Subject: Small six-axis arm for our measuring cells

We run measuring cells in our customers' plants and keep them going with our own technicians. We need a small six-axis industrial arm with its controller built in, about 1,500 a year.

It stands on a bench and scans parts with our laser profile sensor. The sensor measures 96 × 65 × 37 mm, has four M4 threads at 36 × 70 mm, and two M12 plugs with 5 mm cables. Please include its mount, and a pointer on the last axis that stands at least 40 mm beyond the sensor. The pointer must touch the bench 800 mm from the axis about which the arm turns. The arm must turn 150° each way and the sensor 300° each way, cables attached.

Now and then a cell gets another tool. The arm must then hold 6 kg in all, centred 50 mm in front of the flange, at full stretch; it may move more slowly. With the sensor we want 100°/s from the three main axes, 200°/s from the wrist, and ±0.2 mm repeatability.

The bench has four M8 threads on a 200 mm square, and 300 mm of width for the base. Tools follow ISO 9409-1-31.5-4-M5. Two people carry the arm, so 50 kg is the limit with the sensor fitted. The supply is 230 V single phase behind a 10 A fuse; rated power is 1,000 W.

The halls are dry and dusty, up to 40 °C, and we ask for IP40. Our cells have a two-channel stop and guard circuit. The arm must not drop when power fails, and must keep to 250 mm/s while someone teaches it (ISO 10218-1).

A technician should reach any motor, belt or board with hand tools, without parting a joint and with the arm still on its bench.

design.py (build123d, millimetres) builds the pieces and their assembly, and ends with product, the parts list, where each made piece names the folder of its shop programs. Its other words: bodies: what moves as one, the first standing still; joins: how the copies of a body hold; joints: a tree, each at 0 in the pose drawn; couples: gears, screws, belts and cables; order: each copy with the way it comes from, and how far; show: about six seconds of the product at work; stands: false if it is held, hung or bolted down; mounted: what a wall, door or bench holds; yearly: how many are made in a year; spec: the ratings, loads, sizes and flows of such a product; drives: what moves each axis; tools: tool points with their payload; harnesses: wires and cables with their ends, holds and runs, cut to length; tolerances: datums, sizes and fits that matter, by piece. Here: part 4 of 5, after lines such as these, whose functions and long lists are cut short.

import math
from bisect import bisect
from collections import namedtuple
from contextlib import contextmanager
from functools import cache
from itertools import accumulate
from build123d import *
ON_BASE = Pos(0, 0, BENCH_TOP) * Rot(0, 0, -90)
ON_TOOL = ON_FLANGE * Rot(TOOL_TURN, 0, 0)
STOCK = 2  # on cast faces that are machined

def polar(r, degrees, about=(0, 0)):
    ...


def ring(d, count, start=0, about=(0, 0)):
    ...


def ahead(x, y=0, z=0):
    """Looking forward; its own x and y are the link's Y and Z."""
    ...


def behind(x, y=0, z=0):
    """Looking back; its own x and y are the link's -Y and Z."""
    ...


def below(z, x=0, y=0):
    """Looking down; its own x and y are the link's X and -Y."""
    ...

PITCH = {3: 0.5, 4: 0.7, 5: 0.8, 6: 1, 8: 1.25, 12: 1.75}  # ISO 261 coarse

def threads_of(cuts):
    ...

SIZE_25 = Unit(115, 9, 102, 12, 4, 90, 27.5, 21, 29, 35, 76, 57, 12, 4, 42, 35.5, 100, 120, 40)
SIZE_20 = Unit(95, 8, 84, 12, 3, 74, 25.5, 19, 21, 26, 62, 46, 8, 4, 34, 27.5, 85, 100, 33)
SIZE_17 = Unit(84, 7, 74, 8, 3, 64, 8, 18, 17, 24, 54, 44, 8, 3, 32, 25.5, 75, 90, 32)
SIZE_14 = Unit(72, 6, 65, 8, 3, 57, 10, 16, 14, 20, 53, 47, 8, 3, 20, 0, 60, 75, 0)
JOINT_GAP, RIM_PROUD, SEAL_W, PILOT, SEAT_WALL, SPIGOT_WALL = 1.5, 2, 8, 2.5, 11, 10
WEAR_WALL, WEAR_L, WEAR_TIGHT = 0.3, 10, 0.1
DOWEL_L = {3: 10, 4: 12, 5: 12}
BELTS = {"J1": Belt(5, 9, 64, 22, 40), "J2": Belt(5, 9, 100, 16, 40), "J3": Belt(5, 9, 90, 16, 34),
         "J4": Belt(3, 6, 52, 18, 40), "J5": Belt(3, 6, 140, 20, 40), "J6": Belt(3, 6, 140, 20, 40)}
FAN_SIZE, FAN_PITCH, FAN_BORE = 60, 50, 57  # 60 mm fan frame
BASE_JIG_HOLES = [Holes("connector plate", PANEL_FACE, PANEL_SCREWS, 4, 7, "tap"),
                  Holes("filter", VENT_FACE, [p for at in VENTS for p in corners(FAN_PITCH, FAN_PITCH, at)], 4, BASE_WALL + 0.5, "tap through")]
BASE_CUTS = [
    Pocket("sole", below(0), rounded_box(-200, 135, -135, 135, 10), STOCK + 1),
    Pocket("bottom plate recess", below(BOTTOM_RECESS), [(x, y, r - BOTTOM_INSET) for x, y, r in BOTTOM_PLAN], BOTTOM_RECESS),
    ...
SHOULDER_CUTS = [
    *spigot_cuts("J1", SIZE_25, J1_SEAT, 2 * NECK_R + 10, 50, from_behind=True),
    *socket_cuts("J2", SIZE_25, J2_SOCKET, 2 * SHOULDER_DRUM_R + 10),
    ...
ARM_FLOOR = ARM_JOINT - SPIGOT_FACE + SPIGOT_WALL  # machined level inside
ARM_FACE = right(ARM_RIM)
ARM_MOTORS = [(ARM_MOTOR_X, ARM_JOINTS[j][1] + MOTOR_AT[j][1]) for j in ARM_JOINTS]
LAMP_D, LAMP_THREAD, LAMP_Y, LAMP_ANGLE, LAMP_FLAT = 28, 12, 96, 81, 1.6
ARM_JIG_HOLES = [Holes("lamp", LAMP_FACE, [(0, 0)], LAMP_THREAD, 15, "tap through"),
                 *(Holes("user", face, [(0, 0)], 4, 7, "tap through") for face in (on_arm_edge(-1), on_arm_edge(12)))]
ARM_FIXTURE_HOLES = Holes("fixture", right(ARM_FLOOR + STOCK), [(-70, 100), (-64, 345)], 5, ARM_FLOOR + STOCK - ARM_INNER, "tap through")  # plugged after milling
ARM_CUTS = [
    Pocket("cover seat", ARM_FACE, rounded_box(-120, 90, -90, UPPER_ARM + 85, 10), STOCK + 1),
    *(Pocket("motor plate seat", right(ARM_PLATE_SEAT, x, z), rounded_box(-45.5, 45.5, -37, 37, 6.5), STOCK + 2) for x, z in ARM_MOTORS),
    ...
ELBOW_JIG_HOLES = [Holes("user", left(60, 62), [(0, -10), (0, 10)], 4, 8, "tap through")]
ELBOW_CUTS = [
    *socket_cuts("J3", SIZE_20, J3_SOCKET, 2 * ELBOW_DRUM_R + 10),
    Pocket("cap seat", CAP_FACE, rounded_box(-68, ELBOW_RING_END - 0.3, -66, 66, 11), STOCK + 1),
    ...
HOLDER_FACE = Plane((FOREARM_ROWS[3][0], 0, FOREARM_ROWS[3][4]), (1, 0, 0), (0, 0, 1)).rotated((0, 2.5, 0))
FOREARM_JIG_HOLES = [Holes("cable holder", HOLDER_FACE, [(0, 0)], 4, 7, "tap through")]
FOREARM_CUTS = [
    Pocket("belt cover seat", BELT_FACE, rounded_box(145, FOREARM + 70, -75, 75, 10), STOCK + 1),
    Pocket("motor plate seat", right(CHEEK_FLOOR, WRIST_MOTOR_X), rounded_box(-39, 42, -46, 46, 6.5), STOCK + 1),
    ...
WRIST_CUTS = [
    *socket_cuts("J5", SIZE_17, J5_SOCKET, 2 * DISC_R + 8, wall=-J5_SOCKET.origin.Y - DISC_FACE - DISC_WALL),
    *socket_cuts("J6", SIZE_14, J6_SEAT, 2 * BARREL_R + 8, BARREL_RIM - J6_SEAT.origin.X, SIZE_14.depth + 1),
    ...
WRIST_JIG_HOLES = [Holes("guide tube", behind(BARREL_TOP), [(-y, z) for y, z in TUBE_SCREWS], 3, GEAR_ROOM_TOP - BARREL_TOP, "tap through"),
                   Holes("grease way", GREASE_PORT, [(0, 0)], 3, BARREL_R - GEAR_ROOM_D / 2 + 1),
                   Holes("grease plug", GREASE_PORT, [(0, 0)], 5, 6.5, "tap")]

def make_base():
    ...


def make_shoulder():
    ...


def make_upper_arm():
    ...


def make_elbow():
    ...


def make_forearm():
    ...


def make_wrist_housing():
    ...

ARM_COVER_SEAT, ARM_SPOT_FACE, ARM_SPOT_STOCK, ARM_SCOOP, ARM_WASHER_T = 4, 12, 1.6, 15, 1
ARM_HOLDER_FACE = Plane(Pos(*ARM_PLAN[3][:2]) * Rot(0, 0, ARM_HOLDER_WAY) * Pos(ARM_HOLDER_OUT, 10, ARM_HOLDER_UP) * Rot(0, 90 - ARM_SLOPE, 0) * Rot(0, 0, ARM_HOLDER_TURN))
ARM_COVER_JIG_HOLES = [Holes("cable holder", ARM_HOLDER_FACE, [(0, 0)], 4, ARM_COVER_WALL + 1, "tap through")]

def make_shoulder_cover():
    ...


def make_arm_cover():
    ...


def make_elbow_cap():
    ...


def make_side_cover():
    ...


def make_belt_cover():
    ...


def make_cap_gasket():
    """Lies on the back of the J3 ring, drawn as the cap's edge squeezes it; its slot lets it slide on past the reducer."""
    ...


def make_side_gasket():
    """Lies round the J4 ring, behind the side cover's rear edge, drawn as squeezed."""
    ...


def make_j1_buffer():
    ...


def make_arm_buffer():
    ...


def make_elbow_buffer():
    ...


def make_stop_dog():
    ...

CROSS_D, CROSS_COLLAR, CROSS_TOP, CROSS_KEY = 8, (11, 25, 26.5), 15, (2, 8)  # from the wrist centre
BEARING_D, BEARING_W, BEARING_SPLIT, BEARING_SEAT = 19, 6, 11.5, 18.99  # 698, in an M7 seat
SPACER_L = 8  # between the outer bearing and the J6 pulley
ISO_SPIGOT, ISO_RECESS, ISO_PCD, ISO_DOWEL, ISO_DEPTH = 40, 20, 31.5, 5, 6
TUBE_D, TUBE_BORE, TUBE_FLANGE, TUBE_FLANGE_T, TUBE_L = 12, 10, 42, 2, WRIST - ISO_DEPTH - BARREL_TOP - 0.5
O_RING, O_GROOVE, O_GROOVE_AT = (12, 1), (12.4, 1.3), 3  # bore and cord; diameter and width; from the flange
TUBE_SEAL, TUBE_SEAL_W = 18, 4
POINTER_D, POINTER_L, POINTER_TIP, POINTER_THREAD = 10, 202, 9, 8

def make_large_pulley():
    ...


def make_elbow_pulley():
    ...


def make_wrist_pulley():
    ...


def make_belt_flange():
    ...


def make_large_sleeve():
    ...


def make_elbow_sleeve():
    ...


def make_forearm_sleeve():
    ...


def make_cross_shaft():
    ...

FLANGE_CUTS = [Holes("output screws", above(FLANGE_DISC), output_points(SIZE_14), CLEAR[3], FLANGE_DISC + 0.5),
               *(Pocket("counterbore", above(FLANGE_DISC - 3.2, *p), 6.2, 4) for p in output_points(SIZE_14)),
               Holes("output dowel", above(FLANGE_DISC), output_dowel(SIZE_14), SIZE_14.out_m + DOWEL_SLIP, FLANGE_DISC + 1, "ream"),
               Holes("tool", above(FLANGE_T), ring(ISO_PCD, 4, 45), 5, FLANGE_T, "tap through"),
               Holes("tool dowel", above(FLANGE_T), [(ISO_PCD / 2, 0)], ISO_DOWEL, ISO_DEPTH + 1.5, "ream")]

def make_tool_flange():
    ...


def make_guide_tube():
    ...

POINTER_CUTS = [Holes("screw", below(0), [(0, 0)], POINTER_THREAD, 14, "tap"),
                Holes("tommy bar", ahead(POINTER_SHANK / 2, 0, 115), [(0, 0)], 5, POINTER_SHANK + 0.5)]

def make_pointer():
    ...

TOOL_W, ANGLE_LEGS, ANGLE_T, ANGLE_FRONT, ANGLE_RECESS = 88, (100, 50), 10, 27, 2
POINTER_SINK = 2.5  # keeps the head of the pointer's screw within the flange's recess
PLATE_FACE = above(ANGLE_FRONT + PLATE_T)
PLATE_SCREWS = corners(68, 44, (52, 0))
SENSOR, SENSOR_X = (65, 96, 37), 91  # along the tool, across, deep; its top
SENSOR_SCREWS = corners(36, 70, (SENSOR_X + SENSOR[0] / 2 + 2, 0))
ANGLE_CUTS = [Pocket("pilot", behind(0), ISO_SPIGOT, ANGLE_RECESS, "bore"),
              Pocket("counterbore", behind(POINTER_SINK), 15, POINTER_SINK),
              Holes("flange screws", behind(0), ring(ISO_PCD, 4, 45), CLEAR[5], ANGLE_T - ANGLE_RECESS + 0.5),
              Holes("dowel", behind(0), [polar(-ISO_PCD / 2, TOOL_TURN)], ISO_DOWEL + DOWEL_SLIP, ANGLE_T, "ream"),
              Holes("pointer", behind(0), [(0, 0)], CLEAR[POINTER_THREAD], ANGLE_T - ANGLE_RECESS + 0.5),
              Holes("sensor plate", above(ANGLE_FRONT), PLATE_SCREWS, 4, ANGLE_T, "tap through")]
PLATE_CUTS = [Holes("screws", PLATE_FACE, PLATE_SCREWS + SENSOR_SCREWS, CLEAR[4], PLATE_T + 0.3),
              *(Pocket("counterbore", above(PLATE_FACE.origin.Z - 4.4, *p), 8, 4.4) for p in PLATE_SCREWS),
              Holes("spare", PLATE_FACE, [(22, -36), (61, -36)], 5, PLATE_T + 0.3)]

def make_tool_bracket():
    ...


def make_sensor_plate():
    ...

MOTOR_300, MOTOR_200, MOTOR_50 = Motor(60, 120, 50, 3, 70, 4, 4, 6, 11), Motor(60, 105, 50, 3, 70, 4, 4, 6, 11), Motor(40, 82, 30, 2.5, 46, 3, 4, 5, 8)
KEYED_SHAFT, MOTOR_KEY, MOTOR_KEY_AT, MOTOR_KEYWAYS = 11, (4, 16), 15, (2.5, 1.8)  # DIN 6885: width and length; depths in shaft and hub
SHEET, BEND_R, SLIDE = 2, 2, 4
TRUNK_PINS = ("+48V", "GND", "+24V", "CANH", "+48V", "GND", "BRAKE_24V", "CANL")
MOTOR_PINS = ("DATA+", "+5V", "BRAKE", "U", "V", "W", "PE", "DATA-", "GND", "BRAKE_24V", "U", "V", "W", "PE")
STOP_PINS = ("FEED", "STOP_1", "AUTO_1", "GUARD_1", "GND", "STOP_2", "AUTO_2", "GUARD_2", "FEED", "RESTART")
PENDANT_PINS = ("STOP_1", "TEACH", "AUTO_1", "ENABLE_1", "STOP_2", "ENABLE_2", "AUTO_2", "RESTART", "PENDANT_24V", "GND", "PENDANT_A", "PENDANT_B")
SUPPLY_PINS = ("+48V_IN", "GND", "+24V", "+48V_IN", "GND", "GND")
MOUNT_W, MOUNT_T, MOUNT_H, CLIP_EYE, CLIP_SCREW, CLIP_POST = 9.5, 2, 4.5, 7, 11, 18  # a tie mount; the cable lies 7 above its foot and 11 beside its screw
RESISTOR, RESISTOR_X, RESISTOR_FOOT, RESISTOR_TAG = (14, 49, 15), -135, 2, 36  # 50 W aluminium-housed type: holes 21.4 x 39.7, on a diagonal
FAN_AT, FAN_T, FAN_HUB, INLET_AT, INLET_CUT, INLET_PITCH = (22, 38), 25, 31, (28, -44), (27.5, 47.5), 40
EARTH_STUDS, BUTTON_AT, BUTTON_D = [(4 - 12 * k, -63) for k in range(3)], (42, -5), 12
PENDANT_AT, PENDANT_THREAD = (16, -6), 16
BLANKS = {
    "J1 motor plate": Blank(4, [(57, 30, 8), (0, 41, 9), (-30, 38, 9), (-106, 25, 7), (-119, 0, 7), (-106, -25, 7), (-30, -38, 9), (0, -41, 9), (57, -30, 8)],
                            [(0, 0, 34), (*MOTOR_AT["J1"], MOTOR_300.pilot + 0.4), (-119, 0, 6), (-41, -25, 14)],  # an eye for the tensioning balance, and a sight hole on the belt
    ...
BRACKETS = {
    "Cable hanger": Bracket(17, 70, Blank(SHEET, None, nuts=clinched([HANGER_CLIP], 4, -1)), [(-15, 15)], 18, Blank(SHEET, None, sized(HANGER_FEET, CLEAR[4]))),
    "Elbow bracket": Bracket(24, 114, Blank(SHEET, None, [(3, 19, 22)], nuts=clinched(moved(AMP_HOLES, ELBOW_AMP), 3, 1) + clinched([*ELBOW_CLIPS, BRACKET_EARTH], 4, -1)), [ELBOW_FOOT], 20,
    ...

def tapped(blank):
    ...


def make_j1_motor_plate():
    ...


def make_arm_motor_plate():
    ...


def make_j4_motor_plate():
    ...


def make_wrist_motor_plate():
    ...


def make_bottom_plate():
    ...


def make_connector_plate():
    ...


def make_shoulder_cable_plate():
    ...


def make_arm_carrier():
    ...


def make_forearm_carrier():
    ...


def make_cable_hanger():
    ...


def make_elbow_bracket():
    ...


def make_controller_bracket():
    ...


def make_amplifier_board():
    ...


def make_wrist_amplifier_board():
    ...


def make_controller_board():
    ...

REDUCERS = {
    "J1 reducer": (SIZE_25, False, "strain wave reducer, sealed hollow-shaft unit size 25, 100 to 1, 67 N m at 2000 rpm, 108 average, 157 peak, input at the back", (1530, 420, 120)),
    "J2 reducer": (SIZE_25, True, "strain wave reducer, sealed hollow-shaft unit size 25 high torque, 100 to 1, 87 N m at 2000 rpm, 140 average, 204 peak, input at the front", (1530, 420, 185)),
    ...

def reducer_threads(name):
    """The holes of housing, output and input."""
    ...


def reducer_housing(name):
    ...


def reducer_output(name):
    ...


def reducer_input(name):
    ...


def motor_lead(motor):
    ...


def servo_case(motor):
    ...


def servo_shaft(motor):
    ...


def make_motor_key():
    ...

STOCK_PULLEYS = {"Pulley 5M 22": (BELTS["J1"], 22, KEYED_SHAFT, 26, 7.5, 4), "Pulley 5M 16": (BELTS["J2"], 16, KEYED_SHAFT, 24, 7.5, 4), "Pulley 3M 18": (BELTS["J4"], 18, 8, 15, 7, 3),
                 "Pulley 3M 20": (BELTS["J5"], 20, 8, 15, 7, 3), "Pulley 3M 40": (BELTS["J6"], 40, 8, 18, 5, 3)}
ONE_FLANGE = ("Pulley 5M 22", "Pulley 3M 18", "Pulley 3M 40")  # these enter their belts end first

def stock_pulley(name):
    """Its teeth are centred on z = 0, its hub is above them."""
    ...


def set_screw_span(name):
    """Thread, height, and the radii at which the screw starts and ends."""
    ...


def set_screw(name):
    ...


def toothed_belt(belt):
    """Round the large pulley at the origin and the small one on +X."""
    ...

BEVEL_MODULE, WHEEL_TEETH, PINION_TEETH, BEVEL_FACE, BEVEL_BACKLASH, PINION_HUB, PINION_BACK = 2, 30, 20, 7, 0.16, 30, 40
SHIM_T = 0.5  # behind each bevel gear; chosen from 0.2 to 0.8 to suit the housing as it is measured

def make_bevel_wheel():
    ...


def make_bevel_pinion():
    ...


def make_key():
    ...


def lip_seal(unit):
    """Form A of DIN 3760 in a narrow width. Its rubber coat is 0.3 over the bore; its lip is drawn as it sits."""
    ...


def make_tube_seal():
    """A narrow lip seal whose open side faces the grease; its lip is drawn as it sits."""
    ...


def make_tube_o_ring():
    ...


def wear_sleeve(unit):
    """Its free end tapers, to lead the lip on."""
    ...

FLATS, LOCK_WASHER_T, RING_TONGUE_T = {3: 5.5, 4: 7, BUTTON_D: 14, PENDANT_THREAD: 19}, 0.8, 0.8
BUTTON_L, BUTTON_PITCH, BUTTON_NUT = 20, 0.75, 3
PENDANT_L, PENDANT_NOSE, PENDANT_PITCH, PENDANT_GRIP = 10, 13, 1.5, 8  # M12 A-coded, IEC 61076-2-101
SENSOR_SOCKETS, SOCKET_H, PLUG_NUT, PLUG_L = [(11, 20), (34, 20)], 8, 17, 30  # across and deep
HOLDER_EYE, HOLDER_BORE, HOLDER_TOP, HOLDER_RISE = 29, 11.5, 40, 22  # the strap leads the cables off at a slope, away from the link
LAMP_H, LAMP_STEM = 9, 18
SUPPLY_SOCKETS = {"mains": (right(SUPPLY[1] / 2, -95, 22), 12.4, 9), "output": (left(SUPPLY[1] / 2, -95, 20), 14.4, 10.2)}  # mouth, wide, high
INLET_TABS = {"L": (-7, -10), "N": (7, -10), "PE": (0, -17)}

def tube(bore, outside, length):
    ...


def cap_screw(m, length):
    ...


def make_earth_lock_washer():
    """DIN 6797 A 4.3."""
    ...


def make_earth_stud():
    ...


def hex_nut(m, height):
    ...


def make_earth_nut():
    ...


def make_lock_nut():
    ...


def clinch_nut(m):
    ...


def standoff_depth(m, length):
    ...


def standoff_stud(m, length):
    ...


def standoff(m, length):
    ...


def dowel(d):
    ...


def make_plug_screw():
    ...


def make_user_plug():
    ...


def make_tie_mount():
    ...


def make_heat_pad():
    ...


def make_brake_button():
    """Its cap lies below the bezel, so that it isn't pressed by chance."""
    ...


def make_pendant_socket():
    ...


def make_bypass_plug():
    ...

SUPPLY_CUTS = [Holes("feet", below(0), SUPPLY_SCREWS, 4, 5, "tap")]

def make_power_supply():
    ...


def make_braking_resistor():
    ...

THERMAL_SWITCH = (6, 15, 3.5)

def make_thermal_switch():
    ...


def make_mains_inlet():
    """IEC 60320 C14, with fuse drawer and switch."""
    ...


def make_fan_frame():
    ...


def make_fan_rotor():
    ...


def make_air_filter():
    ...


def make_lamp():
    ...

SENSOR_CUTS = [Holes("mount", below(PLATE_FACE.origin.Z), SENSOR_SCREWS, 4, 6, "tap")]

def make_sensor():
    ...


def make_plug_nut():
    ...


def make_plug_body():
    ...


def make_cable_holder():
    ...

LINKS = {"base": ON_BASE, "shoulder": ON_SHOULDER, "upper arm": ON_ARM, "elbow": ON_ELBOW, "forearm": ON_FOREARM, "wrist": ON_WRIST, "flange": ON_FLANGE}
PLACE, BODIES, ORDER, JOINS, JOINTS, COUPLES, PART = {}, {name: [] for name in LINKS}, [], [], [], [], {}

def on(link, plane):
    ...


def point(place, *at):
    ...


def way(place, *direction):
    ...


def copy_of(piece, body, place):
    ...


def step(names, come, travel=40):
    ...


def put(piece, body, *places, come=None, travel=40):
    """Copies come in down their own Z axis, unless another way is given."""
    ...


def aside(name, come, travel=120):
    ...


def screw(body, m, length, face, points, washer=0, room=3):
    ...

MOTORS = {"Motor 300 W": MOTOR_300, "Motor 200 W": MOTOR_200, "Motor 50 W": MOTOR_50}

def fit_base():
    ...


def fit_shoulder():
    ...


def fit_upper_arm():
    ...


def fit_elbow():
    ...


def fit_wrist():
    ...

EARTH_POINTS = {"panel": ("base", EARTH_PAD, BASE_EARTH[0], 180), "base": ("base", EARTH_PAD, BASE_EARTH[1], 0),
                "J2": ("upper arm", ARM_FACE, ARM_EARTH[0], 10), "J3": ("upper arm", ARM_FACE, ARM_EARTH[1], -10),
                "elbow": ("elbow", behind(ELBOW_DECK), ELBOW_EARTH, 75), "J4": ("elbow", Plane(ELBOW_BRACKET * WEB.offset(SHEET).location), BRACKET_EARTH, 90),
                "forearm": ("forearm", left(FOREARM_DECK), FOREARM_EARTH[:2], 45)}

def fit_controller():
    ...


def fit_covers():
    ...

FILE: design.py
def fit_tool():
    down, front = way(ON_TOOL, 1, 0, 0), way(ON_TOOL)
    JOINS.append([put("Dowel", "flange", on("flange", ahead(-ISO_DEPTH, ISO_PCD / 2))), "Tool flange-1", "press"])
    under = ON_TOOL * ahead(ANGLE_T - ANGLE_RECESS).location
    with aside("tool bracket", down):
        put("Tool bracket", "flange", ON_TOOL)
        put("Pointer", "flange", under)
        screw("flange", POINTER_THREAD, 16, ON_TOOL * behind(POINTER_SINK).location, [(0, 0)])
    screw("flange", 5, 16, under, ring(ISO_PCD, 4, 45))
    with aside("sensor", front):
        put("Sensor plate", "flange", ON_TOOL)
        put("Sensor", "flange", ON_TOOL)
        screw("flange", 4, 12, ON_TOOL * below(ANGLE_FRONT).location, SENSOR_SCREWS)
    screw("flange", 4, 12, ON_TOOL * Pos(0, 0, PLATE_CUTS[1].floor.origin.Z), PLATE_SCREWS)
    for y, z in SENSOR_SOCKETS:
        place = ON_TOOL * behind(SENSOR_X - 1, y, PLATE_FACE.origin.Z + z).location
        step([copy_of(piece, "flange", place) for piece in ("Plug nut", "Plug body")], way(place), 12)
    for link, face in (("forearm", HOLDER_FACE), ("upper arm", Plane(ARM_FACE.location * ARM_HOLDER_FACE.location))):
        put("Cable holder", link, on(link, face))


for fit in (fit_base, fit_shoulder, fit_upper_arm, fit_elbow, fit_wrist, fit_controller, fit_covers, fit_tool):
    fit()
COUPLES += [{"follows": f"{j} motor", "drive": "cross shaft" if j == "J6" else f"{j} input", "between": [PART[f"{j} motor pulley"], PART[f"{j} pulley"]], "belt": PART[f"{j} belt"]}
            for j in BELTS]

# Mains: 100 to 240 V, 5 A lasting, from the C14 inlet through its switch and 10 A fuse to the supply.
# The cord is a detachable one: a pull on it draws the C13 plug, and reaches no terminal.
# Earth: a stud each for inlet, supply and base; from the base, a wire with ring terminals crosses the joints to each link that holds a motor.
# 48 V, 18 A lasting and 42 A for 3 s: supply, a 20 A blade fuse, two transistor switches in series (closed after a precharge), the trunk, and a fuse on each amplifier.
# J1 to J3 together draw 25 A at rated torque and speed, which their travel ends within 3 s, and 38 A at peak. Past J3, three 5 A fuses bound the trunk's load.
# What the motors give back lifts the trunk to 53 V, where the controller switches it into the braking resistor: 850 W peak, and about 25 W lasting on the bottom plate.
# The resistor has a 5 A slow fuse, and a thermal switch in the feed of the stop circuit.
# 24 V, 2.8 A: supply, controller (fan, relay coils, pendant), and by the trunk each amplifier's logic and gate drivers. Only the J3 amplifier has a lamp on its output.
# Stop, category 1: when one of the two channels opens, the motors ramp down (0.45 s at most) and hold until the brakes grip. After 0.55 s or more
# that channel's force-guided relay drops, whatever the processor does; either relay alone opens a 48 V switch and cuts BRAKE_24V, and stays out until reset is pressed.
# The cell's stop button, guard and reset button have their own terminals. The pendant, an accessory, has the mode key, an enabling switch, and a stop and a reset button.
# Its key leads both channels through the guard (automatic) or the enabling switch (teach: 250 mm/s, no program start). Without it, the bypass plug sets automatic.
# The button on the connector plate feeds BRAKE_24V only while the processor arms it, in a stop and for one chosen axis, which then sinks slowly on its shorted windings.
# The trunk runs from board to board, and twists on the axes of J1 to J4: loose, fine-stranded PTFE wires, greased, and laid straight at the middle of each range.
# The sensor has its own supply and network cables, led outside the arm. Their front loop is long enough to lie once round the wrist, as a turn of J6 each way asks;
# they are free from their plugs on, and pass side by side between the barrel and the forearm's cheek.
TRUNK_WIRE = {"+48V": (16, "red", 9), "GND": (16, "black", 10), "+24V": (22, "orange", 0.5), "BRAKE_24V": (22, "yellow", 1.8), "CANH": (24, "white", 0.05), "CANL": (24, "blue", 0.05)}
WRIST_TRUNK_WIRE = TRUNK_WIRE | {"+48V": (18, "red", 2.5), "GND": (18, "black", 3)}
TRUNK_CONTACT = SUPPLY_CONTACT = {"amps": 11, "mm2": 1.5}  # Micro-Fit+ and Mini-Fit Plus HCS: 13 A alone, 11 A among loaded neighbours
SUPPLY_WIRE = {"+48V_IN": ("AWG16 red silicone", 9), "GND": ("AWG16 black silicone", 7), "+24V": ("AWG20 orange silicone", 2.8)}
CORE_COLOURS = ("white", "brown", "green", "yellow", "grey", "pink", "blue", "red", "black", "violet", "grey-pink", "red-blue")  # DIN 47100
MOTOR_WIRE = {"U": "red", "V": "white", "W": "black", "PE": "green-yellow", "BRAKE_24V": "yellow", "BRAKE": "brown", "+5V": "orange", "GND": "grey", "DATA+": "blue", "DATA-": "violet"}
MOTOR_AMPS = {"Motor 300 W": 9.5, "Motor 200 W": 6.4, "Motor 50 W": 1.6}  # at the motor's rated torque, with 0.1 N m an ampere
ENCODER_PINS, SCREEN_PIN, SECOND_CONTACTS = (1, 8, 2, 9), 7, (11, 12, 13)


def via(link, *points):
    return [point(LINKS[link], *p) for p in points]


def plug(board, ref):
    return {"board": PART[board], "ref": ref}


def end_on(copy, by, at, out, row=None, **more):
    place = PLACE[copy]
    return {"on": copy, "by": by, "at": point(place, *at), "out": way(place, *out), **({"row": way(place, *row)} if row else {}), **more}


def on_supply(socket, by):
    mouth = SUPPLY_SOCKETS[socket][0]
    return end_on("Power supply-1", by, mouth.origin, mouth.z_dir, (1, 0, 0))


def on_bench(y):
    return {"by": "open", "at": point(ON_BASE, -340, y, 5), "out": way(ON_BASE, 1, 0, 0)}


def taped(link, copy, at, along):
    # a cable tie on a self-adhesive mount
    return {"by": "tape", "on": copy, "at": point(LINKS[link], *at), "along": way(LINKS[link], *along)}


def bound_to_motor(joint, at):
    # glass-cloth tape, good for 180 degrees, is wound right round the leads and the motor's case
    motor = PART[f"{joint} motor"][0]
    return {"by": "tape", "on": motor, "at": point(LINKS["upper arm"], *at), "along": way(LINKS["upper arm"], 0, 1, 0), "after": motor}


def earth_ring(name):
    link, face, at, turn = EARTH_POINTS[name]
    casting = "Elbow bracket-1" if name == "J4" else f"{link.capitalize()}-1"
    return end_on(PART[f"{name} earth"], "ring M4", (0, 0, LOCK_WASHER_T), (*polar(1, turn), 0), (0, 0, 1)) | {"on": casting}


def stud_ring(number):
    return end_on(f"Earth stud-{number}", "ring M4", (0, 0, SHEET + LOCK_WASHER_T), (0, -1, 0), (0, 0, 1))


def trunk(name, after, start, end, *route, sizes=TRUNK_WIRE, tied=False, earth=(), **holds):
    """Where it crosses a joint it is tied on both sides once it is laid. Plugs pass the sleeves of J1 to J3; at J4 one housing goes on after threading.
    earth: the runs from the ties to the two rings."""
    mounts = {n: PLACE[PART[n]] for n in route if isinstance(n, str) and n not in holds}
    ends = {"a": plug(*start) | TRUNK_CONTACT, "b": plug(*end) | TRUNK_CONTACT | {"fitted_in_place": name == "Forearm trunk"}} | {run[-1]: earth_ring(run[-1]) for run in earth}
    wires = [[net, f"a.{pin}", f"b.{pin}", "AWG{} {} PTFE flex".format(*sizes[net]), sizes[net][2]] for pin, net in enumerate(TRUNK_PINS, 1)]
    return {"name": name, "after": after, "ends": ends, "runs": [{"via": ["a", *route, "b"], **({"cover": "ties"} if tied else {})}, *earth],
            "holds": holds | {n: {"tie": PART[n], "at": point(p, 0, 0, CLIP_EYE), "along": way(p, 0, 1, 0)} for n, p in mounts.items()},
            "wires": wires + [["PE", *(f"{run[-1]}.1" for run in earth), "AWG18 green-yellow PTFE flex"]] * bool(earth)}


def motor_leads(joint, after, *route, **holds):
    """The 60 frame motors have two wires and two contacts for each phase."""
    copy = PART[f"{joint} motor"][0]
    name, wires = copy.rpartition("-")[0], []
    share = 2 if MOTOR_AMPS[name] > 5 else 1
    for pin, net in enumerate(MOTOR_PINS, 1):
        if pin not in (*ENCODER_PINS, SCREEN_PIN, *SECOND_CONTACTS * (share == 1)):
            size, amps = (26, 0.3) if net.startswith("BRAKE") else (20, MOTOR_AMPS[name] / share * (net != "PE"))
            wires.append([net, f"motor.{pin}", f"amp.{pin}", f"AWG{size} {MOTOR_WIRE[net]} PTFE flex", amps])
    cores = [[MOTOR_PINS[pin - 1], str(pin), str(pin), MOTOR_WIRE[MOTOR_PINS[pin - 1]], 0.1] for pin in ENCODER_PINS] + [["PE", str(SCREEN_PIN), str(SCREEN_PIN), "screen", 0]]
    return {"name": f"{joint} motor leads", "after": after, "holds": holds, "runs": [["motor", *route, "amp"]], "wires": wires,
            "cables": [{"kind": "2x2x0.08 screened twisted-pair encoder cable grey", "d": 3, "from": "motor", "to": "amp", "cores": cores}],
            "ends": {"motor": end_on(copy, "lead", motor_lead(MOTORS[name]), (1, 0, 0)), "amp": plug(f"amp {joint[1]}", "J3")}}


INLET, COVERS_OFF = "Mains inlet-1", "@controller"
HARNESSES = [
    {"name": "Mains cord", "ends": {"inlet": end_on(INLET, "C13", (0, -13.5, 3), (0, 0, 1), (1, 0, 0)), "wall": on_bench(-28)}, "runs": [["inlet", 135, "wall"]],
     "cables": [{"kind": "3x1.0 mains cord black", "d": 7, "from": "inlet", "to": "wall", "amps": 5}]},
    {"name": "Stop lead", "ends": {"board": plug("controller", "J6"), "cell": on_bench(10)}, "runs": [["board", 210, "cell"]],
     "cables": [{"kind": "10x0.25 control cable black", "d": 6.8, "from": "board", "to": "cell",
                 "cores": [[net, str(pin), str(pin), colour, 0.03] for pin, (net, colour) in enumerate(zip(STOP_PINS, CORE_COLOURS), 1)]}]},
    # The leads in the base are long enough for the controller to be drawn clear of its window, and for the bottom plate to be held off.
    {"name": "Mains", "after": COVERS_OFF,
     "ends": {"inlet": end_on(INLET, "spade 4.8", (0, -12, -22), (0, 0, -1), pins={net: point(PLACE[INLET], *p, -22) for net, p in INLET_TABS.items()}),
              "earth": stud_ring(1), "case": stud_ring(2), "supply": on_supply("mains", "JST VH 3")},
     "holds": {"fork": {"at": point(ON_BASE, -120, -54, 58), "along": way(ON_BASE, 0.6, -1, 0)}},
     "runs": [{"via": ["inlet", 38, "fork", 170, *via("base", (-80, -68, 62), (-52, -68, 44), (-78, -72, 28)), "supply"], "cover": "sleeve"},  # the second insulation
              ["earth", 110, *via("base", (-163, -6, 84), (-142, -12, 84), (-128, -32, 68)), "fork"], ["case", 130, *via("base", (-163, 6, 90), (-140, -6, 92), (-126, -30, 72)), "fork"]],
     "wires": [["L", "inlet.L", "supply.1", "1.0 mm2 brown 600 V", 5], ["N", "inlet.N", "supply.2", "1.0 mm2 blue 600 V", 5],
               ["PE", "inlet.PE", "earth.1", "1.0 mm2 green-yellow"], ["PE", "case.1", "supply.3", "1.0 mm2 green-yellow"]]},
    {"name": "Base earth", "after": COVERS_OFF, "ends": {"stud": stud_ring(3), "pad": earth_ring("panel")},
     "holds": {"wall": taped("base", "Base-1", (-135, -77.2, 40), (0.5, 0, -1))},
     "runs": [["stud", 225, *via("base", (-160, 16, 98), (-135, -10, 108), (-120, -60, 100), (-145, -70, 66)), "wall", 95, *via("base", (-115, -70, 20), (-90, -62, 14)), "pad"]],
     "wires": [["PE", "stud.1", "pad.1", "1.5 mm2 green-yellow"]]},
    {"name": "Resistor leads", "after": COVERS_OFF,
     "ends": {"board": plug("controller", "J11"),
              **{tag: end_on("Braking resistor-1", "solder", (RESISTOR_X, side * (RESISTOR_TAG - 2), RESISTOR[2] / 2 + 0.5), (0, 0, 1)) for tag, side in (("left", 1), ("right", -1))}},
     "holds": {"fork": {"at": point(ON_BASE, -122, 30, 44), "along": way(ON_BASE, 1, 0.6, 1)}, "lid": taped("base", "Power supply-1", (-85, 37, 51.6), (1, 0, 0))},
     "runs": [["board", 150, *via("base", (-32, 44, 104), (-18, 26, 80), (-32, 26, 58), (-58, 35, 53)), "lid", 45, "fork", 36, "left"], ["fork", 80, *via("base", (-133, -15, 36)), "right"]],
     "wires": [["RESISTOR", "board.1", "left.1", "AWG18 red silicone", 2.8], ["DUMP", "board.2", "right.1", "AWG18 white silicone", 2.8]]},
    {"name": "Thermal switch leads", "after": COVERS_OFF,
     "ends": {"switch": end_on("Thermal switch-1", "lead", (0, -THERMAL_SWITCH[1] / 2, THERMAL_SWITCH[2] / 2), (0, -1, 0)), "board": plug("controller", "J9")},
     "runs": [["switch", 150, *via("base", (-142, -26, 30), (-156, -14, 28), (-146, 0, 34), (-122, -6, 44), (-118, 12, 58)), "board"]],
     "wires": [["FUSED", "switch.1", "board.1", "AWG24 white PTFE", 0.06], ["FEED", "switch.2", "board.3", "AWG24 white PTFE", 0.06]]},
    {"name": "Supply output", "after": COVERS_OFF, "ends": {"supply": on_supply("output", "Mini-Fit 2x3") | SUPPLY_CONTACT, "board": plug("controller", "J1") | SUPPLY_CONTACT},
     "runs": [["supply", 165, *via("base", (-110, 72, 28), (-140, 56, 29), (-148, 16, 40), (-138, 2, 60)), "board"]],
     "wires": [[net, f"supply.{pin}", f"board.{pin}", *SUPPLY_WIRE[net]] for pin, net in enumerate(SUPPLY_PINS, 1)]},
    {"name": "Fan leads", "after": "@controller board",
     "ends": {"fan": end_on("Fan frame-1", "lead", (-FAN_SIZE / 2, -12, FAN_T - 6), (-1, 0, 0)), "board": plug("controller", "J3")},
     "runs": [["fan", 50, "board"]],
     "wires": [["+24V", "fan.1", "board.1", "AWG26 red", 0.1], ["GND", "fan.2", "board.2", "AWG26 black", 0.1]]},
    {"name": "Button leads", "after": "@controller board",
     "ends": {"button": end_on("Brake button-1", "lead", (0, 0, -BUTTON_L), (0, 0, -1)), "board": plug("controller", "J10")},
     "runs": [["button", 140, *via("base", (-142, -30, 108), (-140, 10, 112)), "board"]],
     "wires": [["RELEASE", "button.1", "board.1", "AWG24 orange", 1.8], ["BRAKE_24V", "button.2", "board.2", "AWG24 yellow", 1.8]]},
    {"name": "Pendant leads", "after": "@controller board",
     "ends": {"socket": end_on("Pendant socket-1", "lead", (0, 0, -PENDANT_L), (0, 0, -1)), "board": plug("controller", "J8")},
     "runs": [{"via": ["socket", 68, *via("base", (-150, -4, 106)), "board"], "cover": "twisted"}],
     "wires": [[net, f"socket.{pin}", f"board.{pin}", f"AWG26 {colour}", 0.2] for pin, (net, colour) in enumerate(zip(PENDANT_PINS, CORE_COLOURS), 1)]},
    {"name": "Lamp leads", "after": COVERS_OFF, "ends": {"lamp": end_on("Lamp-1", "lead", (0, 0, -LAMP_STEM), (0, 0, -1)), "board": plug("amp 3", "J4")},
     "holds": {"floor": taped("upper arm", "Upper arm-1", (36, -ARM_FLOOR - STOCK - 1.3, 380), (0.2, 0, 1))},
     "runs": [["lamp", 110, *via("upper arm", (28, -98, 456), (42, -94, 420)), "floor", 110, *via("upper arm", (24, -102, 335), (12, -116, 306)), "board"]],
     "wires": [["+24V", "lamp.1", "board.1", "AWG26 red", 0.02], ["LAMP", "lamp.2", "board.2", "AWG26 black", 0.02]]},
    trunk("Base trunk", PART["amp 1"], ("controller", "J2"), ("amp 1", "J1"), 220, *via("base", (-15, 42, 70), (20, 50, 68), (16, 68, 90), (-26, 73, 112)),
          "wall", 70, *via("base", (30, 64, 160)), tied=True, wall=taped("base", "Base-1", (-5, 78.4, 140), (1, 0, 0.4))),
    trunk("Shoulder trunk", PART["amp 2"], ("amp 1", "J2"), ("amp 2", "J1"), 155, *via("base", (27, -62, 148), (18, -42, 100), (6, -14, 90)), "base clip", 240, "shoulder clip 1",
          85, *via("shoulder", (14, 14, 368)), "shoulder clip 2", 235, *via("shoulder", (85, 28, 405), (100, 4, 412), (100, -104, 412)), *via("upper arm", (-3, -123, 14)), "J2 arm clip", 27,
          earth=[["base clip", 165, *via("base", (4, -20, 80), (12, -54, 52), (8, -60, 22)), "base"], ["J2 arm clip", 62, *via("upper arm", (-22, -122, 64), (-36, -116, 62)), "J2"]]),
    trunk("Arm trunk", COVERS_OFF, ("amp 2", "J2"), ("amp 3", "J2"), 100, *via("upper arm", (-38, -126, 208))),
    trunk("Elbow trunk", COVERS_OFF, ("amp 3", "J1"), ("amp 4", "J1"), 27, "J3 arm clip", 175, *via("upper arm", (-3, -123, 406)), *via("elbow", (0, -104, 0), (0, -30, 0), (7, -17, 6)),
          "elbow clip 1", 68, *via("elbow", (40, -9, 12), (42, -2, 24), (35, 1, 35)), sizes=WRIST_TRUNK_WIRE,
          earth=[["J3 arm clip", 54, *via("upper arm", (-20, -122, 356), (-32, -116, 355)), "J3"], ["elbow clip 1", 56, *via("elbow", (48, -20, 2)), "elbow"]]),

    trunk("Forearm trunk", COVERS_OFF, ("amp 4", "J2"), ("amp 5", "J2"), 95, *via("elbow", (-90, -6, 20), (-72, -2, 1)), "elbow clip 2",
          215, *via("forearm", (72, 0, 0), (124, 0, 0)), "forearm clip", 130, *via("forearm", (180, 0, 14), (166, 4, 30), (144, 16, 28), (141, 33, 15)), sizes=WRIST_TRUNK_WIRE,
          earth=[["elbow clip 2", 50, *via("elbow", (-56, 4, 10)), "J4"], ["forearm clip", 70, *via("forearm", (178, 6, 12), (180, 20, 30)), "forearm"]]),
    trunk("Wrist trunk", COVERS_OFF, ("amp 5", "J1"), ("amp 6", "J1"), 42, *via("forearm", (266, 46.6, 0)), sizes=WRIST_TRUNK_WIRE),
    motor_leads("J1", PART["amp 1"], 105, *via("base", (-66, -60, 72)), "wall", 114, *via("base", (42, -62, 137)), wall=taped("base", "Base-1", (-10, -79.4, 98), (1, 0, 0.4))),
    motor_leads("J2", COVERS_OFF, 85, *via("upper arm", (-32, 16, 217)), "case", 125, *via("upper arm", (-22, -100, 219), (-26, -121, 195)),
                case=bound_to_motor("J2", (-26, -45, ARM_MOTORS[0][1] + 33.5))),
    motor_leads("J3", COVERS_OFF, 70, *via("upper arm", (-43, 0, 221)), "case", 110, *via("upper arm", (-54, -100, 219), (-53, -121, 236)),
                case=bound_to_motor("J3", (-50, -48, ARM_MOTORS[1][1] - 33.5))),
    motor_leads("J4", COVERS_OFF, 145, *via("elbow", (-26, 32, -34), (-62, 30, -22), (-88, 20, 16))),
    motor_leads("J5", COVERS_OFF, 150, *via("forearm", (200, 10, 14), (186, 9, -18), (152, 12, -27), (140, 28, -16))),
    motor_leads("J6", COVERS_OFF, 155, *via("forearm", (195, 5, -31), (152, 8, -39), (134, 34, -28), (141, 50, -13))),
    {"name": "Sensor cables",
     "ends": {**{name: end_on(f"Plug body-{k}", "M12 8", (0, 0, PLUG_NUT + 6 + PLUG_L), (0, 0, 1), drawn=f"Plug body-{k}") | {"on": "Sensor-1"}
                 for k, name in enumerate(("network", "power"), 1)},
              "coil": {"by": "open", "at": point(ON_BASE, -215, -85, 14), "out": way(ON_BASE, 0.6, -1, 0.1), "body": "shoulder"}},
     "holds": {name: {"by": name, "at": point(PLACE[name], 0, 0, HOLDER_EYE), "along": way(PLACE[name] * Rot(0, -HOLDER_RISE, 0), 1, 0, 0)} for name in ("Cable holder-1", "Cable holder-2")},
     # The points are where the fitter leads the cables; let go, they spring out into their loops.
     # A taped fork or a wrap's end would stiffen a loop where it must bend, so the wrap has no gaps, and as far as the forearm each cable has its own
     "runs": [{"via": run, "cover": "white spiral"} for run in (
         ["network", 670, *via("forearm", (455, 125, -41), (480, 115, -26), (485, 44, -51), (375, 42, 83), (237, -74, 120)), "Cable holder-1"],
         ["power", 660, *via("forearm", (478, 82, -41), (482, 110, -13), (488, 33, -22), (358, 25, 73), (270, -77, 127)), "Cable holder-1"],
         ["Cable holder-1", 730, *via("upper arm", (134, 93, 445), (-27, -10, 562), (-178, -76, 586), (-156, -180, 473), (-26, -225, 521)), "Cable holder-2"],
         ["Cable holder-2", 770, *via("base", (-83, -111, 490), (-143, -95, 168), (-123, -130, 14), (-104, -130, 20), (-197, -215, 58)), "coil"])],
     "cables": [{"kind": "Cat6 robot cable green", "d": 5, "from": "network", "to": "coil", "amps": 0.05},  # the slim kind, with AWG28 pairs
                {"kind": "8x0.14 screened robot cable black", "d": 5, "from": "power", "to": "coil", "amps": 0.3}]},
]


# ---------------------------------------------------------------- list of pieces
def copies(piece, shape):
    return [place * shape for name, place in PLACE.items() if name.rpartition("-")[0] == piece]


def made(material, finish, cuts=()):
    return {"material": material, "finish": finish, "threads": threads_of(cuts)}


def bought(name, material, finish, grams, threads=(), **more):
    return {"bought": name, "material": material, "finish": finish, "grams": grams, "threads": list(threads), **more}


def thread(male, d, start, end, pitch=None):
    return {"male": male, "d": d, "pitch": pitch or PITCH[d], "from": start, "to": end}


CAST, WHITE, COVER, ZINC = "aluminium A356", "#eceef1 paint", ("PC-ABS", "#eceef1 plastic"), ("mild steel S235", "zinc steel")
PIECES = {
    "Base": made(CAST, WHITE, BASE_CUTS + BASE_JIG_HOLES),
    "Shoulder": made(CAST, WHITE, SHOULDER_CUTS),
    "Upper arm": made(CAST, WHITE, [ARM_FIXTURE_HOLES, *ARM_CUTS, *ARM_JIG_HOLES]),
    "Elbow": made(CAST, WHITE, ELBOW_CUTS + ELBOW_JIG_HOLES),
    "Forearm": made(CAST, WHITE, FOREARM_CUTS + FOREARM_JIG_HOLES),
    "Wrist housing": made(CAST, "#1c3587 paint", WRIST_CUTS + WRIST_JIG_HOLES),
    "Arm cover": made(CAST, WHITE, ARM_COVER_JIG_HOLES),
    **{name: made(*COVER) for name in ("Shoulder cover", "Elbow cap", "Side cover", "Belt cover")},
    **{name: made("aluminium 6061-T6", "aluminium") for name in ("Large pulley", "Elbow pulley", "Wrist pulley", "Sensor plate")},
    **{name: made("acetal (POM)", "white plastic") for name in ("Large sleeve", "Elbow sleeve", "Forearm sleeve")},
    **{name: made("aluminium 5052-H32", "aluminium") if name == "Arm carrier" else made(*ZINC, tapped(blank)) for name, blank in BLANKS.items()},
    **{name: made(*ZINC) for name in BRACKETS},
    "Cross shaft": made("steel C45", "bright steel"),
    "Tool flange": made("stainless steel 303", "stainless steel", FLANGE_CUTS),
    "Guide tube": made("aluminium 6061-T6", "aluminium"),
    "Tool bracket": made("aluminium 6061-T6", "aluminium", ANGLE_CUTS),
    "Pointer": made("stainless steel 303", "stainless steel", POINTER_CUTS),
    **{name: made("FR4", "green plastic") for name in ("Amplifier board", "Wrist amplifier board", "Controller board")},
    "Belt flange": made("aluminium 6061-T6", "aluminium"),
    **{name: made("TPU", "black rubber") for name in ("J1 buffer", "Arm buffer", "Elbow buffer")},
    "Stop dog": made("alloy steel 42CrMo4", "blackened steel"),
}
for name, piece in PIECES.items():
    piece["folder"] = name.lower().replace(" ", "_")
for name, (_, _, sold, grams) in REDUCERS.items():
    for part, finish, mass, cuts in zip(("housing", "output", "input"), ("grey steel", "bright steel", "bright steel"), grams, reducer_threads(name)):
        PIECES[f"{name} {part}"] = bought(sold, "alloy steel", finish, mass, threads_of(cuts))
for (name, motor), torque, grams in zip(MOTORS.items(), (0.95, 0.64, 0.16), ((1555, 90), (1270, 78), (505, 33))):
    sold = f"AC servo motor {name[6:]}, 48 V, {motor.frame} frame, {torque} N m at 3000 rpm, 5500 rpm at most, with 24 V spring brake and batteryless absolute encoder"
    PIECES[name], PIECES[f"{name} shaft"] = bought(sold, "aluminium", "black paint", grams[0]), bought(sold, "steel", "bright steel", grams[1])
HUBS = {"Bevel pinion": (f"bevel gear, module 2, {PINION_TEETH} teeth, hardened and ground, bore 20, one set screw", "steel", "blackened steel", 60)}
for name, (b, teeth, bore, *_) in STOCK_PULLEYS.items():
    sold = f"timing pulley HTD {b.pitch}M, {teeth} teeth, {b.width} mm belt, {'one flange' if name in ONE_FLANGE else 'two flanges'}, bore {bore}, one set screw"
    size = teeth * b.pitch * b.width
    HUBS[name] = (sold + ", keyway", "steel", "blackened steel", round(size / 12)) if bore == KEYED_SHAFT else (sold, "aluminium 6061", "aluminium", round(size / 24))
for name, sold in HUBS.items():
    m, z, start, end = set_screw_span(name)
    PIECES[name] = bought(*sold, [thread(False, m, (start, 0, z), (end, 0, z))])
    PIECES[f"{name} set screw"] = bought(sold[0], "steel 45H", "black steel", round(m ** 3 / 140, 1), [thread(True, m, (start, 0, z), (end, 0, z))])
for name, joint in (("J1 belt", "J1"), ("J2 belt", "J2"), ("J3 belt", "J3"), ("J4 belt", "J4"), ("Wrist belt", "J5")):
    b = BELTS[joint]
    PIECES[name] = bought(f"timing belt round-tooth {b.pitch} mm, {b.width} wide, endless, {b.pitch * b.teeth} long, {b.teeth} teeth", "rubber", "black rubber",
                          round(b.pitch ** 2 * b.teeth * b.width / 1400, 1), flexible=True)
for unit in (SIZE_25, SIZE_20, SIZE_17, SIZE_14):
    PIECES[f"Seal {unit.seal_in}"] = bought(f"rotary shaft seal {unit.seal_in} x {unit.seal_out} x {SEAL_W}, type A, nbr", "rubber", "black rubber", round(0.35 * unit.seal_in))
for unit in (SIZE_25, SIZE_20, SIZE_17):
    PIECES[f"Wear sleeve {unit.seal_in}"] = bought(f"thin-wall wear sleeve for shaft seals, shaft {unit.seal_in}, {WEAR_L} long, hard stainless steel, ground to Ra 0.4",
                                                   "stainless steel", "stainless steel", round(0.07 * unit.seal_in))
for name in {n.rpartition("-")[0] for n in PLACE}:
    kind, _, size = name.partition(" M")
    if kind in ("Screw", "Washer"):
        PIECES[name] = {"bought": f"{'ISO4762' if kind == 'Screw' else 'ISO7089'} M{size}", "finish": "zinc steel"}
    if kind == "Clinch nut":
        PIECES[name] = {"bought": f"CLINCH M{size}"}
    if kind == "Post":
        m, length = map(int, size.split("x"))
        stud = standoff_stud(m, length)
        PIECES[name] = bought(f"male-female hexagon standoff M{m} x {length} + {stud}, {FLATS[m]} across flats, steel", "steel", "zinc steel", round(m * m * length / 55, 1),
                              [thread(True, m, (0, 0, 0), (0, 0, -stud)), thread(False, m, (0, 0, length), (0, 0, length - standoff_depth(m, length)))])
FAN, PLUG = "axial fan 60 x 60 x 25, 24 V 2 W, 38 m3/h", "moulded M12 cable plug, 8 pins, straight"
BUTTON = "momentary push button 12 mm, sunk cap, normally open, 36 V 2 A, with nut and leads"
PENDANT = "M12 panel socket, 12 pins, female, M16 x 1.5 stem, with nut and leads"
BEARING = "BEARING 698-2RS, deep groove ball bearing 8 x 19 x 6, two contact seals"  # they keep the gears' grease from the belts
PIECES |= {
    "Bevel wheel": bought(f"bevel gear, module 2, {WHEEL_TEETH} teeth, hardened and ground, bore 8, keyway", "steel", "blackened steel", 100),
    "Key": bought("parallel key DIN 6885 A 2 x 2 x 8", "steel", "bright steel", 0.2),
    "Bearing inner ring": bought(BEARING, "bearing steel 100Cr6", "bright steel", 2),
    "Bearing outer ring": bought(BEARING, "bearing steel 100Cr6", "bright steel", 5),
    "Shaft spacer": bought("ground spacer sleeve 8.1 x 11 x 8", "steel", "bright steel", 3),
    "Earth stud": {"bought": "STUD M4x12"},
    "Earth nut": {"bought": "ISO4032 M4"},
    "Lock nut": {"bought": "ISO10511 M4"},
    "Earth lock washer": bought("toothed lock washer DIN 6797 A 4.3", "spring steel", "zinc steel", 0.2),
    "Dowel": {"bought": "ISO2338 5x12"},
    **{f"Output dowel {d}": {"bought": f"ISO2338 {d}x{DOWEL_L[d]}"} for d in (3, 4)},
    "Motor key": bought("parallel key DIN 6885 A 4 x 4 x 16", "steel", "bright steel", 1.9),
    "Wheel shim": bought("shim ring DIN 988 8 x 14 x 0.5", "steel", "bright steel", 0.4),
    "Pinion shim": bought("shim ring DIN 988 20 x 28 x 0.5", "steel", "bright steel", 1.2),
    "Tube seal": bought(f"rotary shaft seal {TUBE_D} x {TUBE_SEAL} x {TUBE_SEAL_W}, type A, nbr", "rubber", "black rubber", 1),
    "Tube O-ring": {"bought": "ORING {}x{}".format(*O_RING)},
    "Plug screw": {"bought": "ISO4026 M5x5"},
    "User plug": {"bought": "ISO4026 M4x4"},
    "Cap gasket": bought("gasket of closed-cell EPDM sponge, 4 thick, adhesive on one side, cut to shape", "rubber", "black rubber", 1),
    "Side gasket": bought("closed-cell EPDM sponge strip 10 x 5, 57 long, adhesive on one side, squeezed to 7.3", "rubber", "black rubber", 1),
    "Tie mount": bought("screw-on cable tie anchor, M4, heat-stabilised nylon, black", "pa6", "black plastic", 0.4),
    "Heat pad": bought("thermal gap pad 20 x 16 x 6.5, 3 W/mK, adhesive on one side, squeezed to 6", "silicone", "grey rubber", 6),
    "Thermal switch": bought("bimetal thermal switch KSD9700, opens at 130 C, with leads", "pbt", "white plastic", 1),
    "Brake button": bought(BUTTON, "stainless steel", "stainless steel", 9, [thread(True, BUTTON_D, (0, 0, 0), (0, 0, -10), BUTTON_PITCH)]),
    "Brake button nut": bought(BUTTON, "brass", "nickel", 1.4, [thread(False, BUTTON_D, (0, 0, 0), (0, 0, BUTTON_NUT), BUTTON_PITCH)]),
    "Pendant socket": bought(PENDANT, "brass", "nickel", 20, [thread(True, PENDANT_THREAD, (0, 0, 0), (0, 0, -PENDANT_L), PENDANT_PITCH),
                                                              thread(False, 12, (0, 0, PENDANT_NOSE), (0, 0, PENDANT_NOSE - PENDANT_GRIP), 1)]),
    "Pendant socket nut": bought(PENDANT, "brass", "nickel", 3, [thread(False, PENDANT_THREAD, (0, 0, 0), (0, 0, BUTTON_NUT), PENDANT_PITCH)]),
    "Bypass plug": bought("moulded M12 jumper plug, 12 pins, male, 1 bridged to 3 and 5 to 7", "tpu", "black plastic", 10, [thread(True, 12, (0, 0, 0), (0, 0, -PENDANT_GRIP), 1)]),
    "Power supply": bought("enclosed peak-load power supply with current limit, 100 to 240 V in, 48 V 19 A (42 A for 3 s) and 24 V 3 A out, 1000 W", "aluminium", "aluminium", 850,
                           threads_of(SUPPLY_CUTS)),  # built to order in the case of a single-output 1000 W unit
    "Braking resistor": bought("aluminium-housed wirewound resistor 3.3 ohm, size HS50", "aluminium", "aluminium", 32),
    "Mains inlet": bought("IEC 60320 C14 inlet module with switch and 10 A slow fuse, 250 V 10 A", "pa6", "black plastic", 30),
    "Fan frame": bought(FAN, "pbt", "black plastic", 38),
    "Fan rotor": bought(FAN, "pbt", "dark grey plastic", 26),
    "Air filter": bought("filter guard for a 60 mm fan, with a washable 45 ppi mat under a clip-on grille", "pbt", "black plastic", 11),
    "Lamp": bought("LED dome lamp 28 mm, amber, 24 V 0.5 W, M12 stem, with leads", "pc", "#f6b49a plastic", 10, [thread(True, LAMP_THREAD, (0, 0, 0), (0, 0, -LAMP_STEM))]),
    "Sensor": bought("laser profile sensor 96 x 65 x 37, 24 V 7 W, Ethernet, two M12 sockets", "aluminium", "#1f3660 paint", 290, threads_of(SENSOR_CUTS)
                     + [thread(True, 12, (SENSOR_X, y, PLATE_FACE.origin.Z + z), (SENSOR_X - SOCKET_H, y, PLATE_FACE.origin.Z + z), 1) for y, z in SENSOR_SOCKETS]),
    "Plug nut": bought(PLUG, "brass", "nickel", 12, [thread(False, 12, (0, 0, 0), (0, 0, SOCKET_H - 1), 1)]),
    "Plug body": bought(PLUG, "tpu", "black plastic", 6),
    "Cable holder": bought(f"stand-off cable holder with strap, {HOLDER_BORE} mm, M4 stud, nylon", "pa6", "black plastic", 8, [thread(True, 4, (0, 0, 0), (0, 0, -7))]),
}

# Lasting and peak N m at the joint: the lower of motor x ratio x 0.75 and the reducer's average or peak limit. Degrees a second: at 5030 to 5210 rpm of the motor.
RATINGS = {"J1": (108, 157, 166), "J2": (140, 204, 122), "J3": (64, 107, 141), "J4": (13, 23, 269), "J5": (12, 23, 297), "J6": (7.7, 16, 293)}
FOOT_BOLTS = [name for name in PLACE if name.startswith("Screw M8x30")]  # they screw into the bench, which is not drawn


def pinned(face, pilot, dowel, bored=True):
    """A dowel hole is held close to its pilot: it is cut in one set-up with a bored one, or on a plug in a turned one. face looks into the metal."""
    bore, fit = face.from_local_coords((0, pilot / 2, -1)), {"size": "H7", "position": 0.02} if bored else {"size": "H8"}
    return {"general": "ISO 2768-mK", "datums": [face.from_local_coords((0, pilot / 2 - 0.8)), bore],
            "features": [{"at": bore, **fit}, {"at": face.from_local_coords((*dowel, 3)), "size": "H7", "position": 0.02}]}


if __name__ == "__main__":
    assembly = Compound(children=[
        *copies("Base", make_base()),  # Base
        *copies("J1 reducer housing", reducer_housing("J1 reducer")),  # J1 reducer housing
        *copies("J1 reducer output", reducer_output("J1 reducer")),  # J1 reducer output
        *copies("J1 reducer input", reducer_input("J1 reducer")),  # J1 reducer input
        *copies("Output dowel 4", dowel(4)),  # Output dowel 4
        *copies("Screw M4x16", cap_screw(4, 16)),  # Screw M4x16
        *copies("Seal 100", lip_seal(SIZE_25)),  # Seal 100
        *copies("Stop dog", make_stop_dog()),  # Stop dog
        *copies("Large pulley", make_large_pulley()),  # Large pulley
        *copies("Screw M3x10", cap_screw(3, 10)),  # Screw M3x10
        *copies("Large sleeve", make_large_sleeve()),  # Large sleeve
        *copies("Screw M3x8", cap_screw(3, 8)),  # Screw M3x8
        *copies("J1 belt", toothed_belt(BELTS["J1"])),  # J1 belt
        *copies("Belt flange", make_belt_flange()),  # Belt flange
        *copies("Post M4x25", standoff(4, 25)),  # Post M4x25
        *copies("J1 motor plate", make_j1_motor_plate()),  # J1 motor plate
        *copies("Motor 300 W", servo_case(MOTOR_300)),  # Motor 300 W
        *copies("Motor 300 W shaft", servo_shaft(MOTOR_300)),  # Motor 300 W shaft
        *copies("Motor key", make_motor_key()),  # Motor key
        *copies("Screw M4x10", cap_screw(4, 10)),  # Screw M4x10
        *copies("Pulley 5M 22", stock_pulley("Pulley 5M 22")),  # Pulley 5M 22
        *copies("Pulley 5M 22 set screw", set_screw("Pulley 5M 22")),  # Pulley 5M 22 set screw
        *copies("Cable hanger", make_cable_hanger()),  # Cable hanger
        *copies("Clinch nut M4", clinch_nut(4)),  # Clinch nut M4
        *copies("Screw M4x6", cap_screw(4, 6)),  # Screw M4x6
        *copies("Tie mount", make_tie_mount()),  # Tie mount
        *copies("Washer M4", tube(4.3, 9, 0.8)),  # Washer M4
        *copies("Screw M4x8", cap_screw(4, 8)),  # Screw M4x8
        *copies("Post M3x6", standoff(3, 6)),  # Post M3x6
        *copies("Amplifier board", make_amplifier_board()),  # Amplifier board
        *copies("Screw M3x6", cap_screw(3, 6)),  # Screw M3x6
        *copies("Shoulder", make_shoulder()),  # Shoulder
        *copies("Wear sleeve 100", wear_sleeve(SIZE_25)),  # Wear sleeve 100
        *copies("J1 buffer", make_j1_buffer()),  # J1 buffer
        *copies("J2 reducer housing", reducer_housing("J2 reducer")),  # J2 reducer housing
        *copies("J2 reducer output", reducer_output("J2 reducer")),  # J2 reducer output
        *copies("J2 reducer input", reducer_input("J2 reducer")),  # J2 reducer input
        *copies("Shoulder cable plate", make_shoulder_cable_plate()),  # Shoulder cable plate
        *copies("Post M4x18", standoff(4, 18)),  # Post M4x18
        *copies("Post M4x50", standoff(4, 50)),  # Post M4x50
        *copies("Upper arm", make_upper_arm()),  # Upper arm
        *copies("Wear sleeve 85", wear_sleeve(SIZE_20)),  # Wear sleeve 85
        *copies("Arm buffer", make_arm_buffer()),  # Arm buffer
        *copies("Elbow buffer", make_elbow_buffer()),  # Elbow buffer
        *copies("Elbow", make_elbow()),  # Elbow
        *copies("Wear sleeve 75", wear_sleeve(SIZE_17)),  # Wear sleeve 75
        *copies("J3 reducer housing", reducer_housing("J3 reducer")),  # J3 reducer housing
        *copies("J3 reducer output", reducer_output("J3 reducer")),  # J3 reducer output
        *copies("J3 reducer input", reducer_input("J3 reducer")),  # J3 reducer input
        *copies("Elbow sleeve", make_elbow_sleeve()),  # Elbow sleeve
        *copies("Screw M3x14", cap_screw(3, 14)),  # Screw M3x14
        *copies("Seal 85", lip_seal(SIZE_20)),  # Seal 85
        *copies("Lamp", make_lamp()),  # Lamp
        *copies("Arm motor plate", make_arm_motor_plate()),  # Arm motor plate
        *copies("Pulley 5M 16", stock_pulley("Pulley 5M 16")),  # Pulley 5M 16
        *copies("Pulley 5M 16 set screw", set_screw("Pulley 5M 16")),  # Pulley 5M 16 set screw
        *copies("J2 belt", toothed_belt(BELTS["J2"])),  # J2 belt
        *copies("Screw M4x12", cap_screw(4, 12)),  # Screw M4x12
        *copies("Arm carrier", make_arm_carrier()),  # Arm carrier
        *copies("Heat pad", make_heat_pad()),  # Heat pad
        *copies("Clinch nut M3", clinch_nut(3)),  # Clinch nut M3
        *copies("Post M4x8", standoff(4, 8)),  # Post M4x8
        *copies("Elbow pulley", make_elbow_pulley()),  # Elbow pulley
        *copies("Motor 200 W", servo_case(MOTOR_200)),  # Motor 200 W
        *copies("Motor 200 W shaft", servo_shaft(MOTOR_200)),  # Motor 200 W shaft
        *copies("J3 belt", toothed_belt(BELTS["J3"])),  # J3 belt
        *copies("Forearm", make_forearm()),  # Forearm
        *copies("Wrist reducer housing", reducer_housing("Wrist reducer")),  # Wrist reducer housing
        *copies("Wrist reducer output", reducer_output("Wrist reducer")),  # Wrist reducer output
        *copies("Wrist reducer input", reducer_input("Wrist reducer")),  # Wrist reducer input
        *copies("Output dowel 3", dowel(3)),  # Output dowel 3
        *copies("Forearm sleeve", make_forearm_sleeve()),  # Forearm sleeve
        *copies("Screw M3x12", cap_screw(3, 12)),  # Screw M3x12
        *copies("Seal 75", lip_seal(SIZE_17)),  # Seal 75
        *copies("Screw M3x16", cap_screw(3, 16)),  # Screw M3x16
        *copies("Wrist pulley", make_wrist_pulley()),  # Wrist pulley
        *copies("J4 belt", toothed_belt(BELTS["J4"])),  # J4 belt
        *copies("J4 motor plate", make_j4_motor_plate()),  # J4 motor plate
        *copies("Motor 50 W", servo_case(MOTOR_50)),  # Motor 50 W
        *copies("Motor 50 W shaft", servo_shaft(MOTOR_50)),  # Motor 50 W shaft
        *copies("Pulley 3M 18", stock_pulley("Pulley 3M 18")),  # Pulley 3M 18
        *copies("Pulley 3M 18 set screw", set_screw("Pulley 3M 18")),  # Pulley 3M 18 set screw
        *copies("Elbow bracket", make_elbow_bracket()),  # Elbow bracket
        *copies("Post M3x8", standoff(3, 8)),  # Post M3x8
        *copies("Wrist amplifier board", make_wrist_amplifier_board()),  # Wrist amplifier board
        *copies("Bearing inner ring", tube(CROSS_D, BEARING_SPLIT, BEARING_W)),  # Bearing inner ring
        *copies("Bearing outer ring", tube(BEARING_SPLIT + 0.1, BEARING_D, BEARING_W)),  # Bearing outer ring
        *copies("Cross shaft", make_cross_shaft()),  # Cross shaft
        *copies("Wheel shim", tube(CROSS_D + 0.1, 14, SHIM_T)),  # Wheel shim
        *copies("Key", make_key()),  # Key
        *copies("Bevel wheel", make_bevel_wheel()),  # Bevel wheel
        *copies("Wrist housing", make_wrist_housing()),  # Wrist housing
        *copies("J6 reducer housing", reducer_housing("J6 reducer")),  # J6 reducer housing
        *copies("J6 reducer output", reducer_output("J6 reducer")),  # J6 reducer output
        *copies("J6 reducer input", reducer_input("J6 reducer")),  # J6 reducer input
        *copies("Pinion shim", tube(SIZE_14.shaft + 0.1, 28, SHIM_T)),  # Pinion shim
        *copies("Bevel pinion", make_bevel_pinion()),  # Bevel pinion
        *copies("Bevel pinion set screw", set_screw("Bevel pinion")),  # Bevel pinion set screw
        *copies("Seal 60", lip_seal(SIZE_14)),  # Seal 60
        *copies("Tool flange", make_tool_flange()),  # Tool flange
        *copies("Guide tube", make_guide_tube()),  # Guide tube
        *copies("Tube seal", make_tube_seal()),  # Tube seal
        *copies("Tube O-ring", make_tube_o_ring()),  # Tube O-ring
        *copies("Plug screw", make_plug_screw()),  # Plug screw
        *copies("Wrist motor plate", make_wrist_motor_plate()),  # Wrist motor plate
        *copies("Pulley 3M 20", stock_pulley("Pulley 3M 20")),  # Pulley 3M 20
        *copies("Pulley 3M 20 set screw", set_screw("Pulley 3M 20")),  # Pulley 3M 20 set screw
        *copies("Wrist belt", toothed_belt(BELTS["J5"])),  # Wrist belt
        *copies("Shaft spacer", tube(CROSS_D + 0.1, CROSS_COLLAR[0], SPACER_L)),  # Shaft spacer
        *copies("Pulley 3M 40", stock_pulley("Pulley 3M 40")),  # Pulley 3M 40
        *copies("Pulley 3M 40 set screw", set_screw("Pulley 3M 40")),  # Pulley 3M 40 set screw
        *copies("Forearm carrier", make_forearm_carrier()),  # Forearm carrier
        *copies("Post M3x15", standoff(3, 15)),  # Post M3x15
        *copies("Bottom plate", make_bottom_plate()),  # Bottom plate
        *copies("Power supply", make_power_supply()),  # Power supply
        *copies("Braking resistor", make_braking_resistor()),  # Braking resistor
        *copies("Thermal switch", make_thermal_switch()),  # Thermal switch
        *copies("Connector plate", make_connector_plate()),  # Connector plate
        *copies("Earth stud", make_earth_stud()),  # Earth stud
        *copies("Brake button", make_brake_button()),  # Brake button
        *copies("Brake button nut", hex_nut(BUTTON_D, BUTTON_NUT)),  # Brake button nut
        *copies("Pendant socket", make_pendant_socket()),  # Pendant socket
        *copies("Pendant socket nut", hex_nut(PENDANT_THREAD, BUTTON_NUT)),  # Pendant socket nut
        *copies("Bypass plug", make_bypass_plug()),  # Bypass plug
        *copies("Mains inlet", make_mains_inlet()),  # Mains inlet
        *copies("Fan frame", make_fan_frame()),  # Fan frame
        *copies("Fan rotor", make_fan_rotor()),  # Fan rotor
        *copies("Air filter", make_air_filter()),  # Air filter
        *copies("Screw M4x35", cap_screw(4, 35)),  # Screw M4x35
        *copies("Lock nut", make_lock_nut()),  # Lock nut
        *copies("Earth lock washer", make_earth_lock_washer()),  # Earth lock washer
        *copies("Earth nut", make_earth_nut()),  # Earth nut
        *copies("Controller bracket", make_controller_bracket()),  # Controller bracket
        *copies("Controller board", make_controller_board()),  # Controller board
        *copies("User plug", make_user_plug()),  # User plug
        *copies("Cap gasket", make_cap_gasket()),  # Cap gasket
        *copies("Side gasket", make_side_gasket()),  # Side gasket
        *copies("Shoulder cover", make_shoulder_cover()),  # Shoulder cover
        *copies("Arm cover", make_arm_cover()),  # Arm cover
        *copies("Washer M5", tube(5.3, 10, ARM_WASHER_T)),  # Washer M5
        *copies("Screw M5x14", cap_screw(5, 14)),  # Screw M5x14
        *copies("Elbow cap", make_elbow_cap()),  # Elbow cap
        *copies("Side cover", make_side_cover()),  # Side cover
        *copies("Belt cover", make_belt_cover()),  # Belt cover
        *copies("Washer M8", tube(8.4, 16, 1.6)),  # Washer M8
        *copies("Screw M8x30", cap_screw(8, 30)),  # Screw M8x30
        *copies("Dowel", dowel(ISO_DOWEL)),  # Dowel
        *copies("Tool bracket", make_tool_bracket()),  # Tool bracket
        *copies("Pointer", make_pointer()),  # Pointer
        *copies("Screw M8x16", cap_screw(8, 16)),  # Screw M8x16
        *copies("Screw M5x16", cap_screw(5, 16)),  # Screw M5x16
        *copies("Sensor plate", make_sensor_plate()),  # Sensor plate
        *copies("Sensor", make_sensor()),  # Sensor
        *copies("Plug nut", make_plug_nut()),  # Plug nut
        *copies("Plug body", make_plug_body()),  # Plug body
        *copies("Cable holder", make_cable_holder()),  # Cable holder
    ])
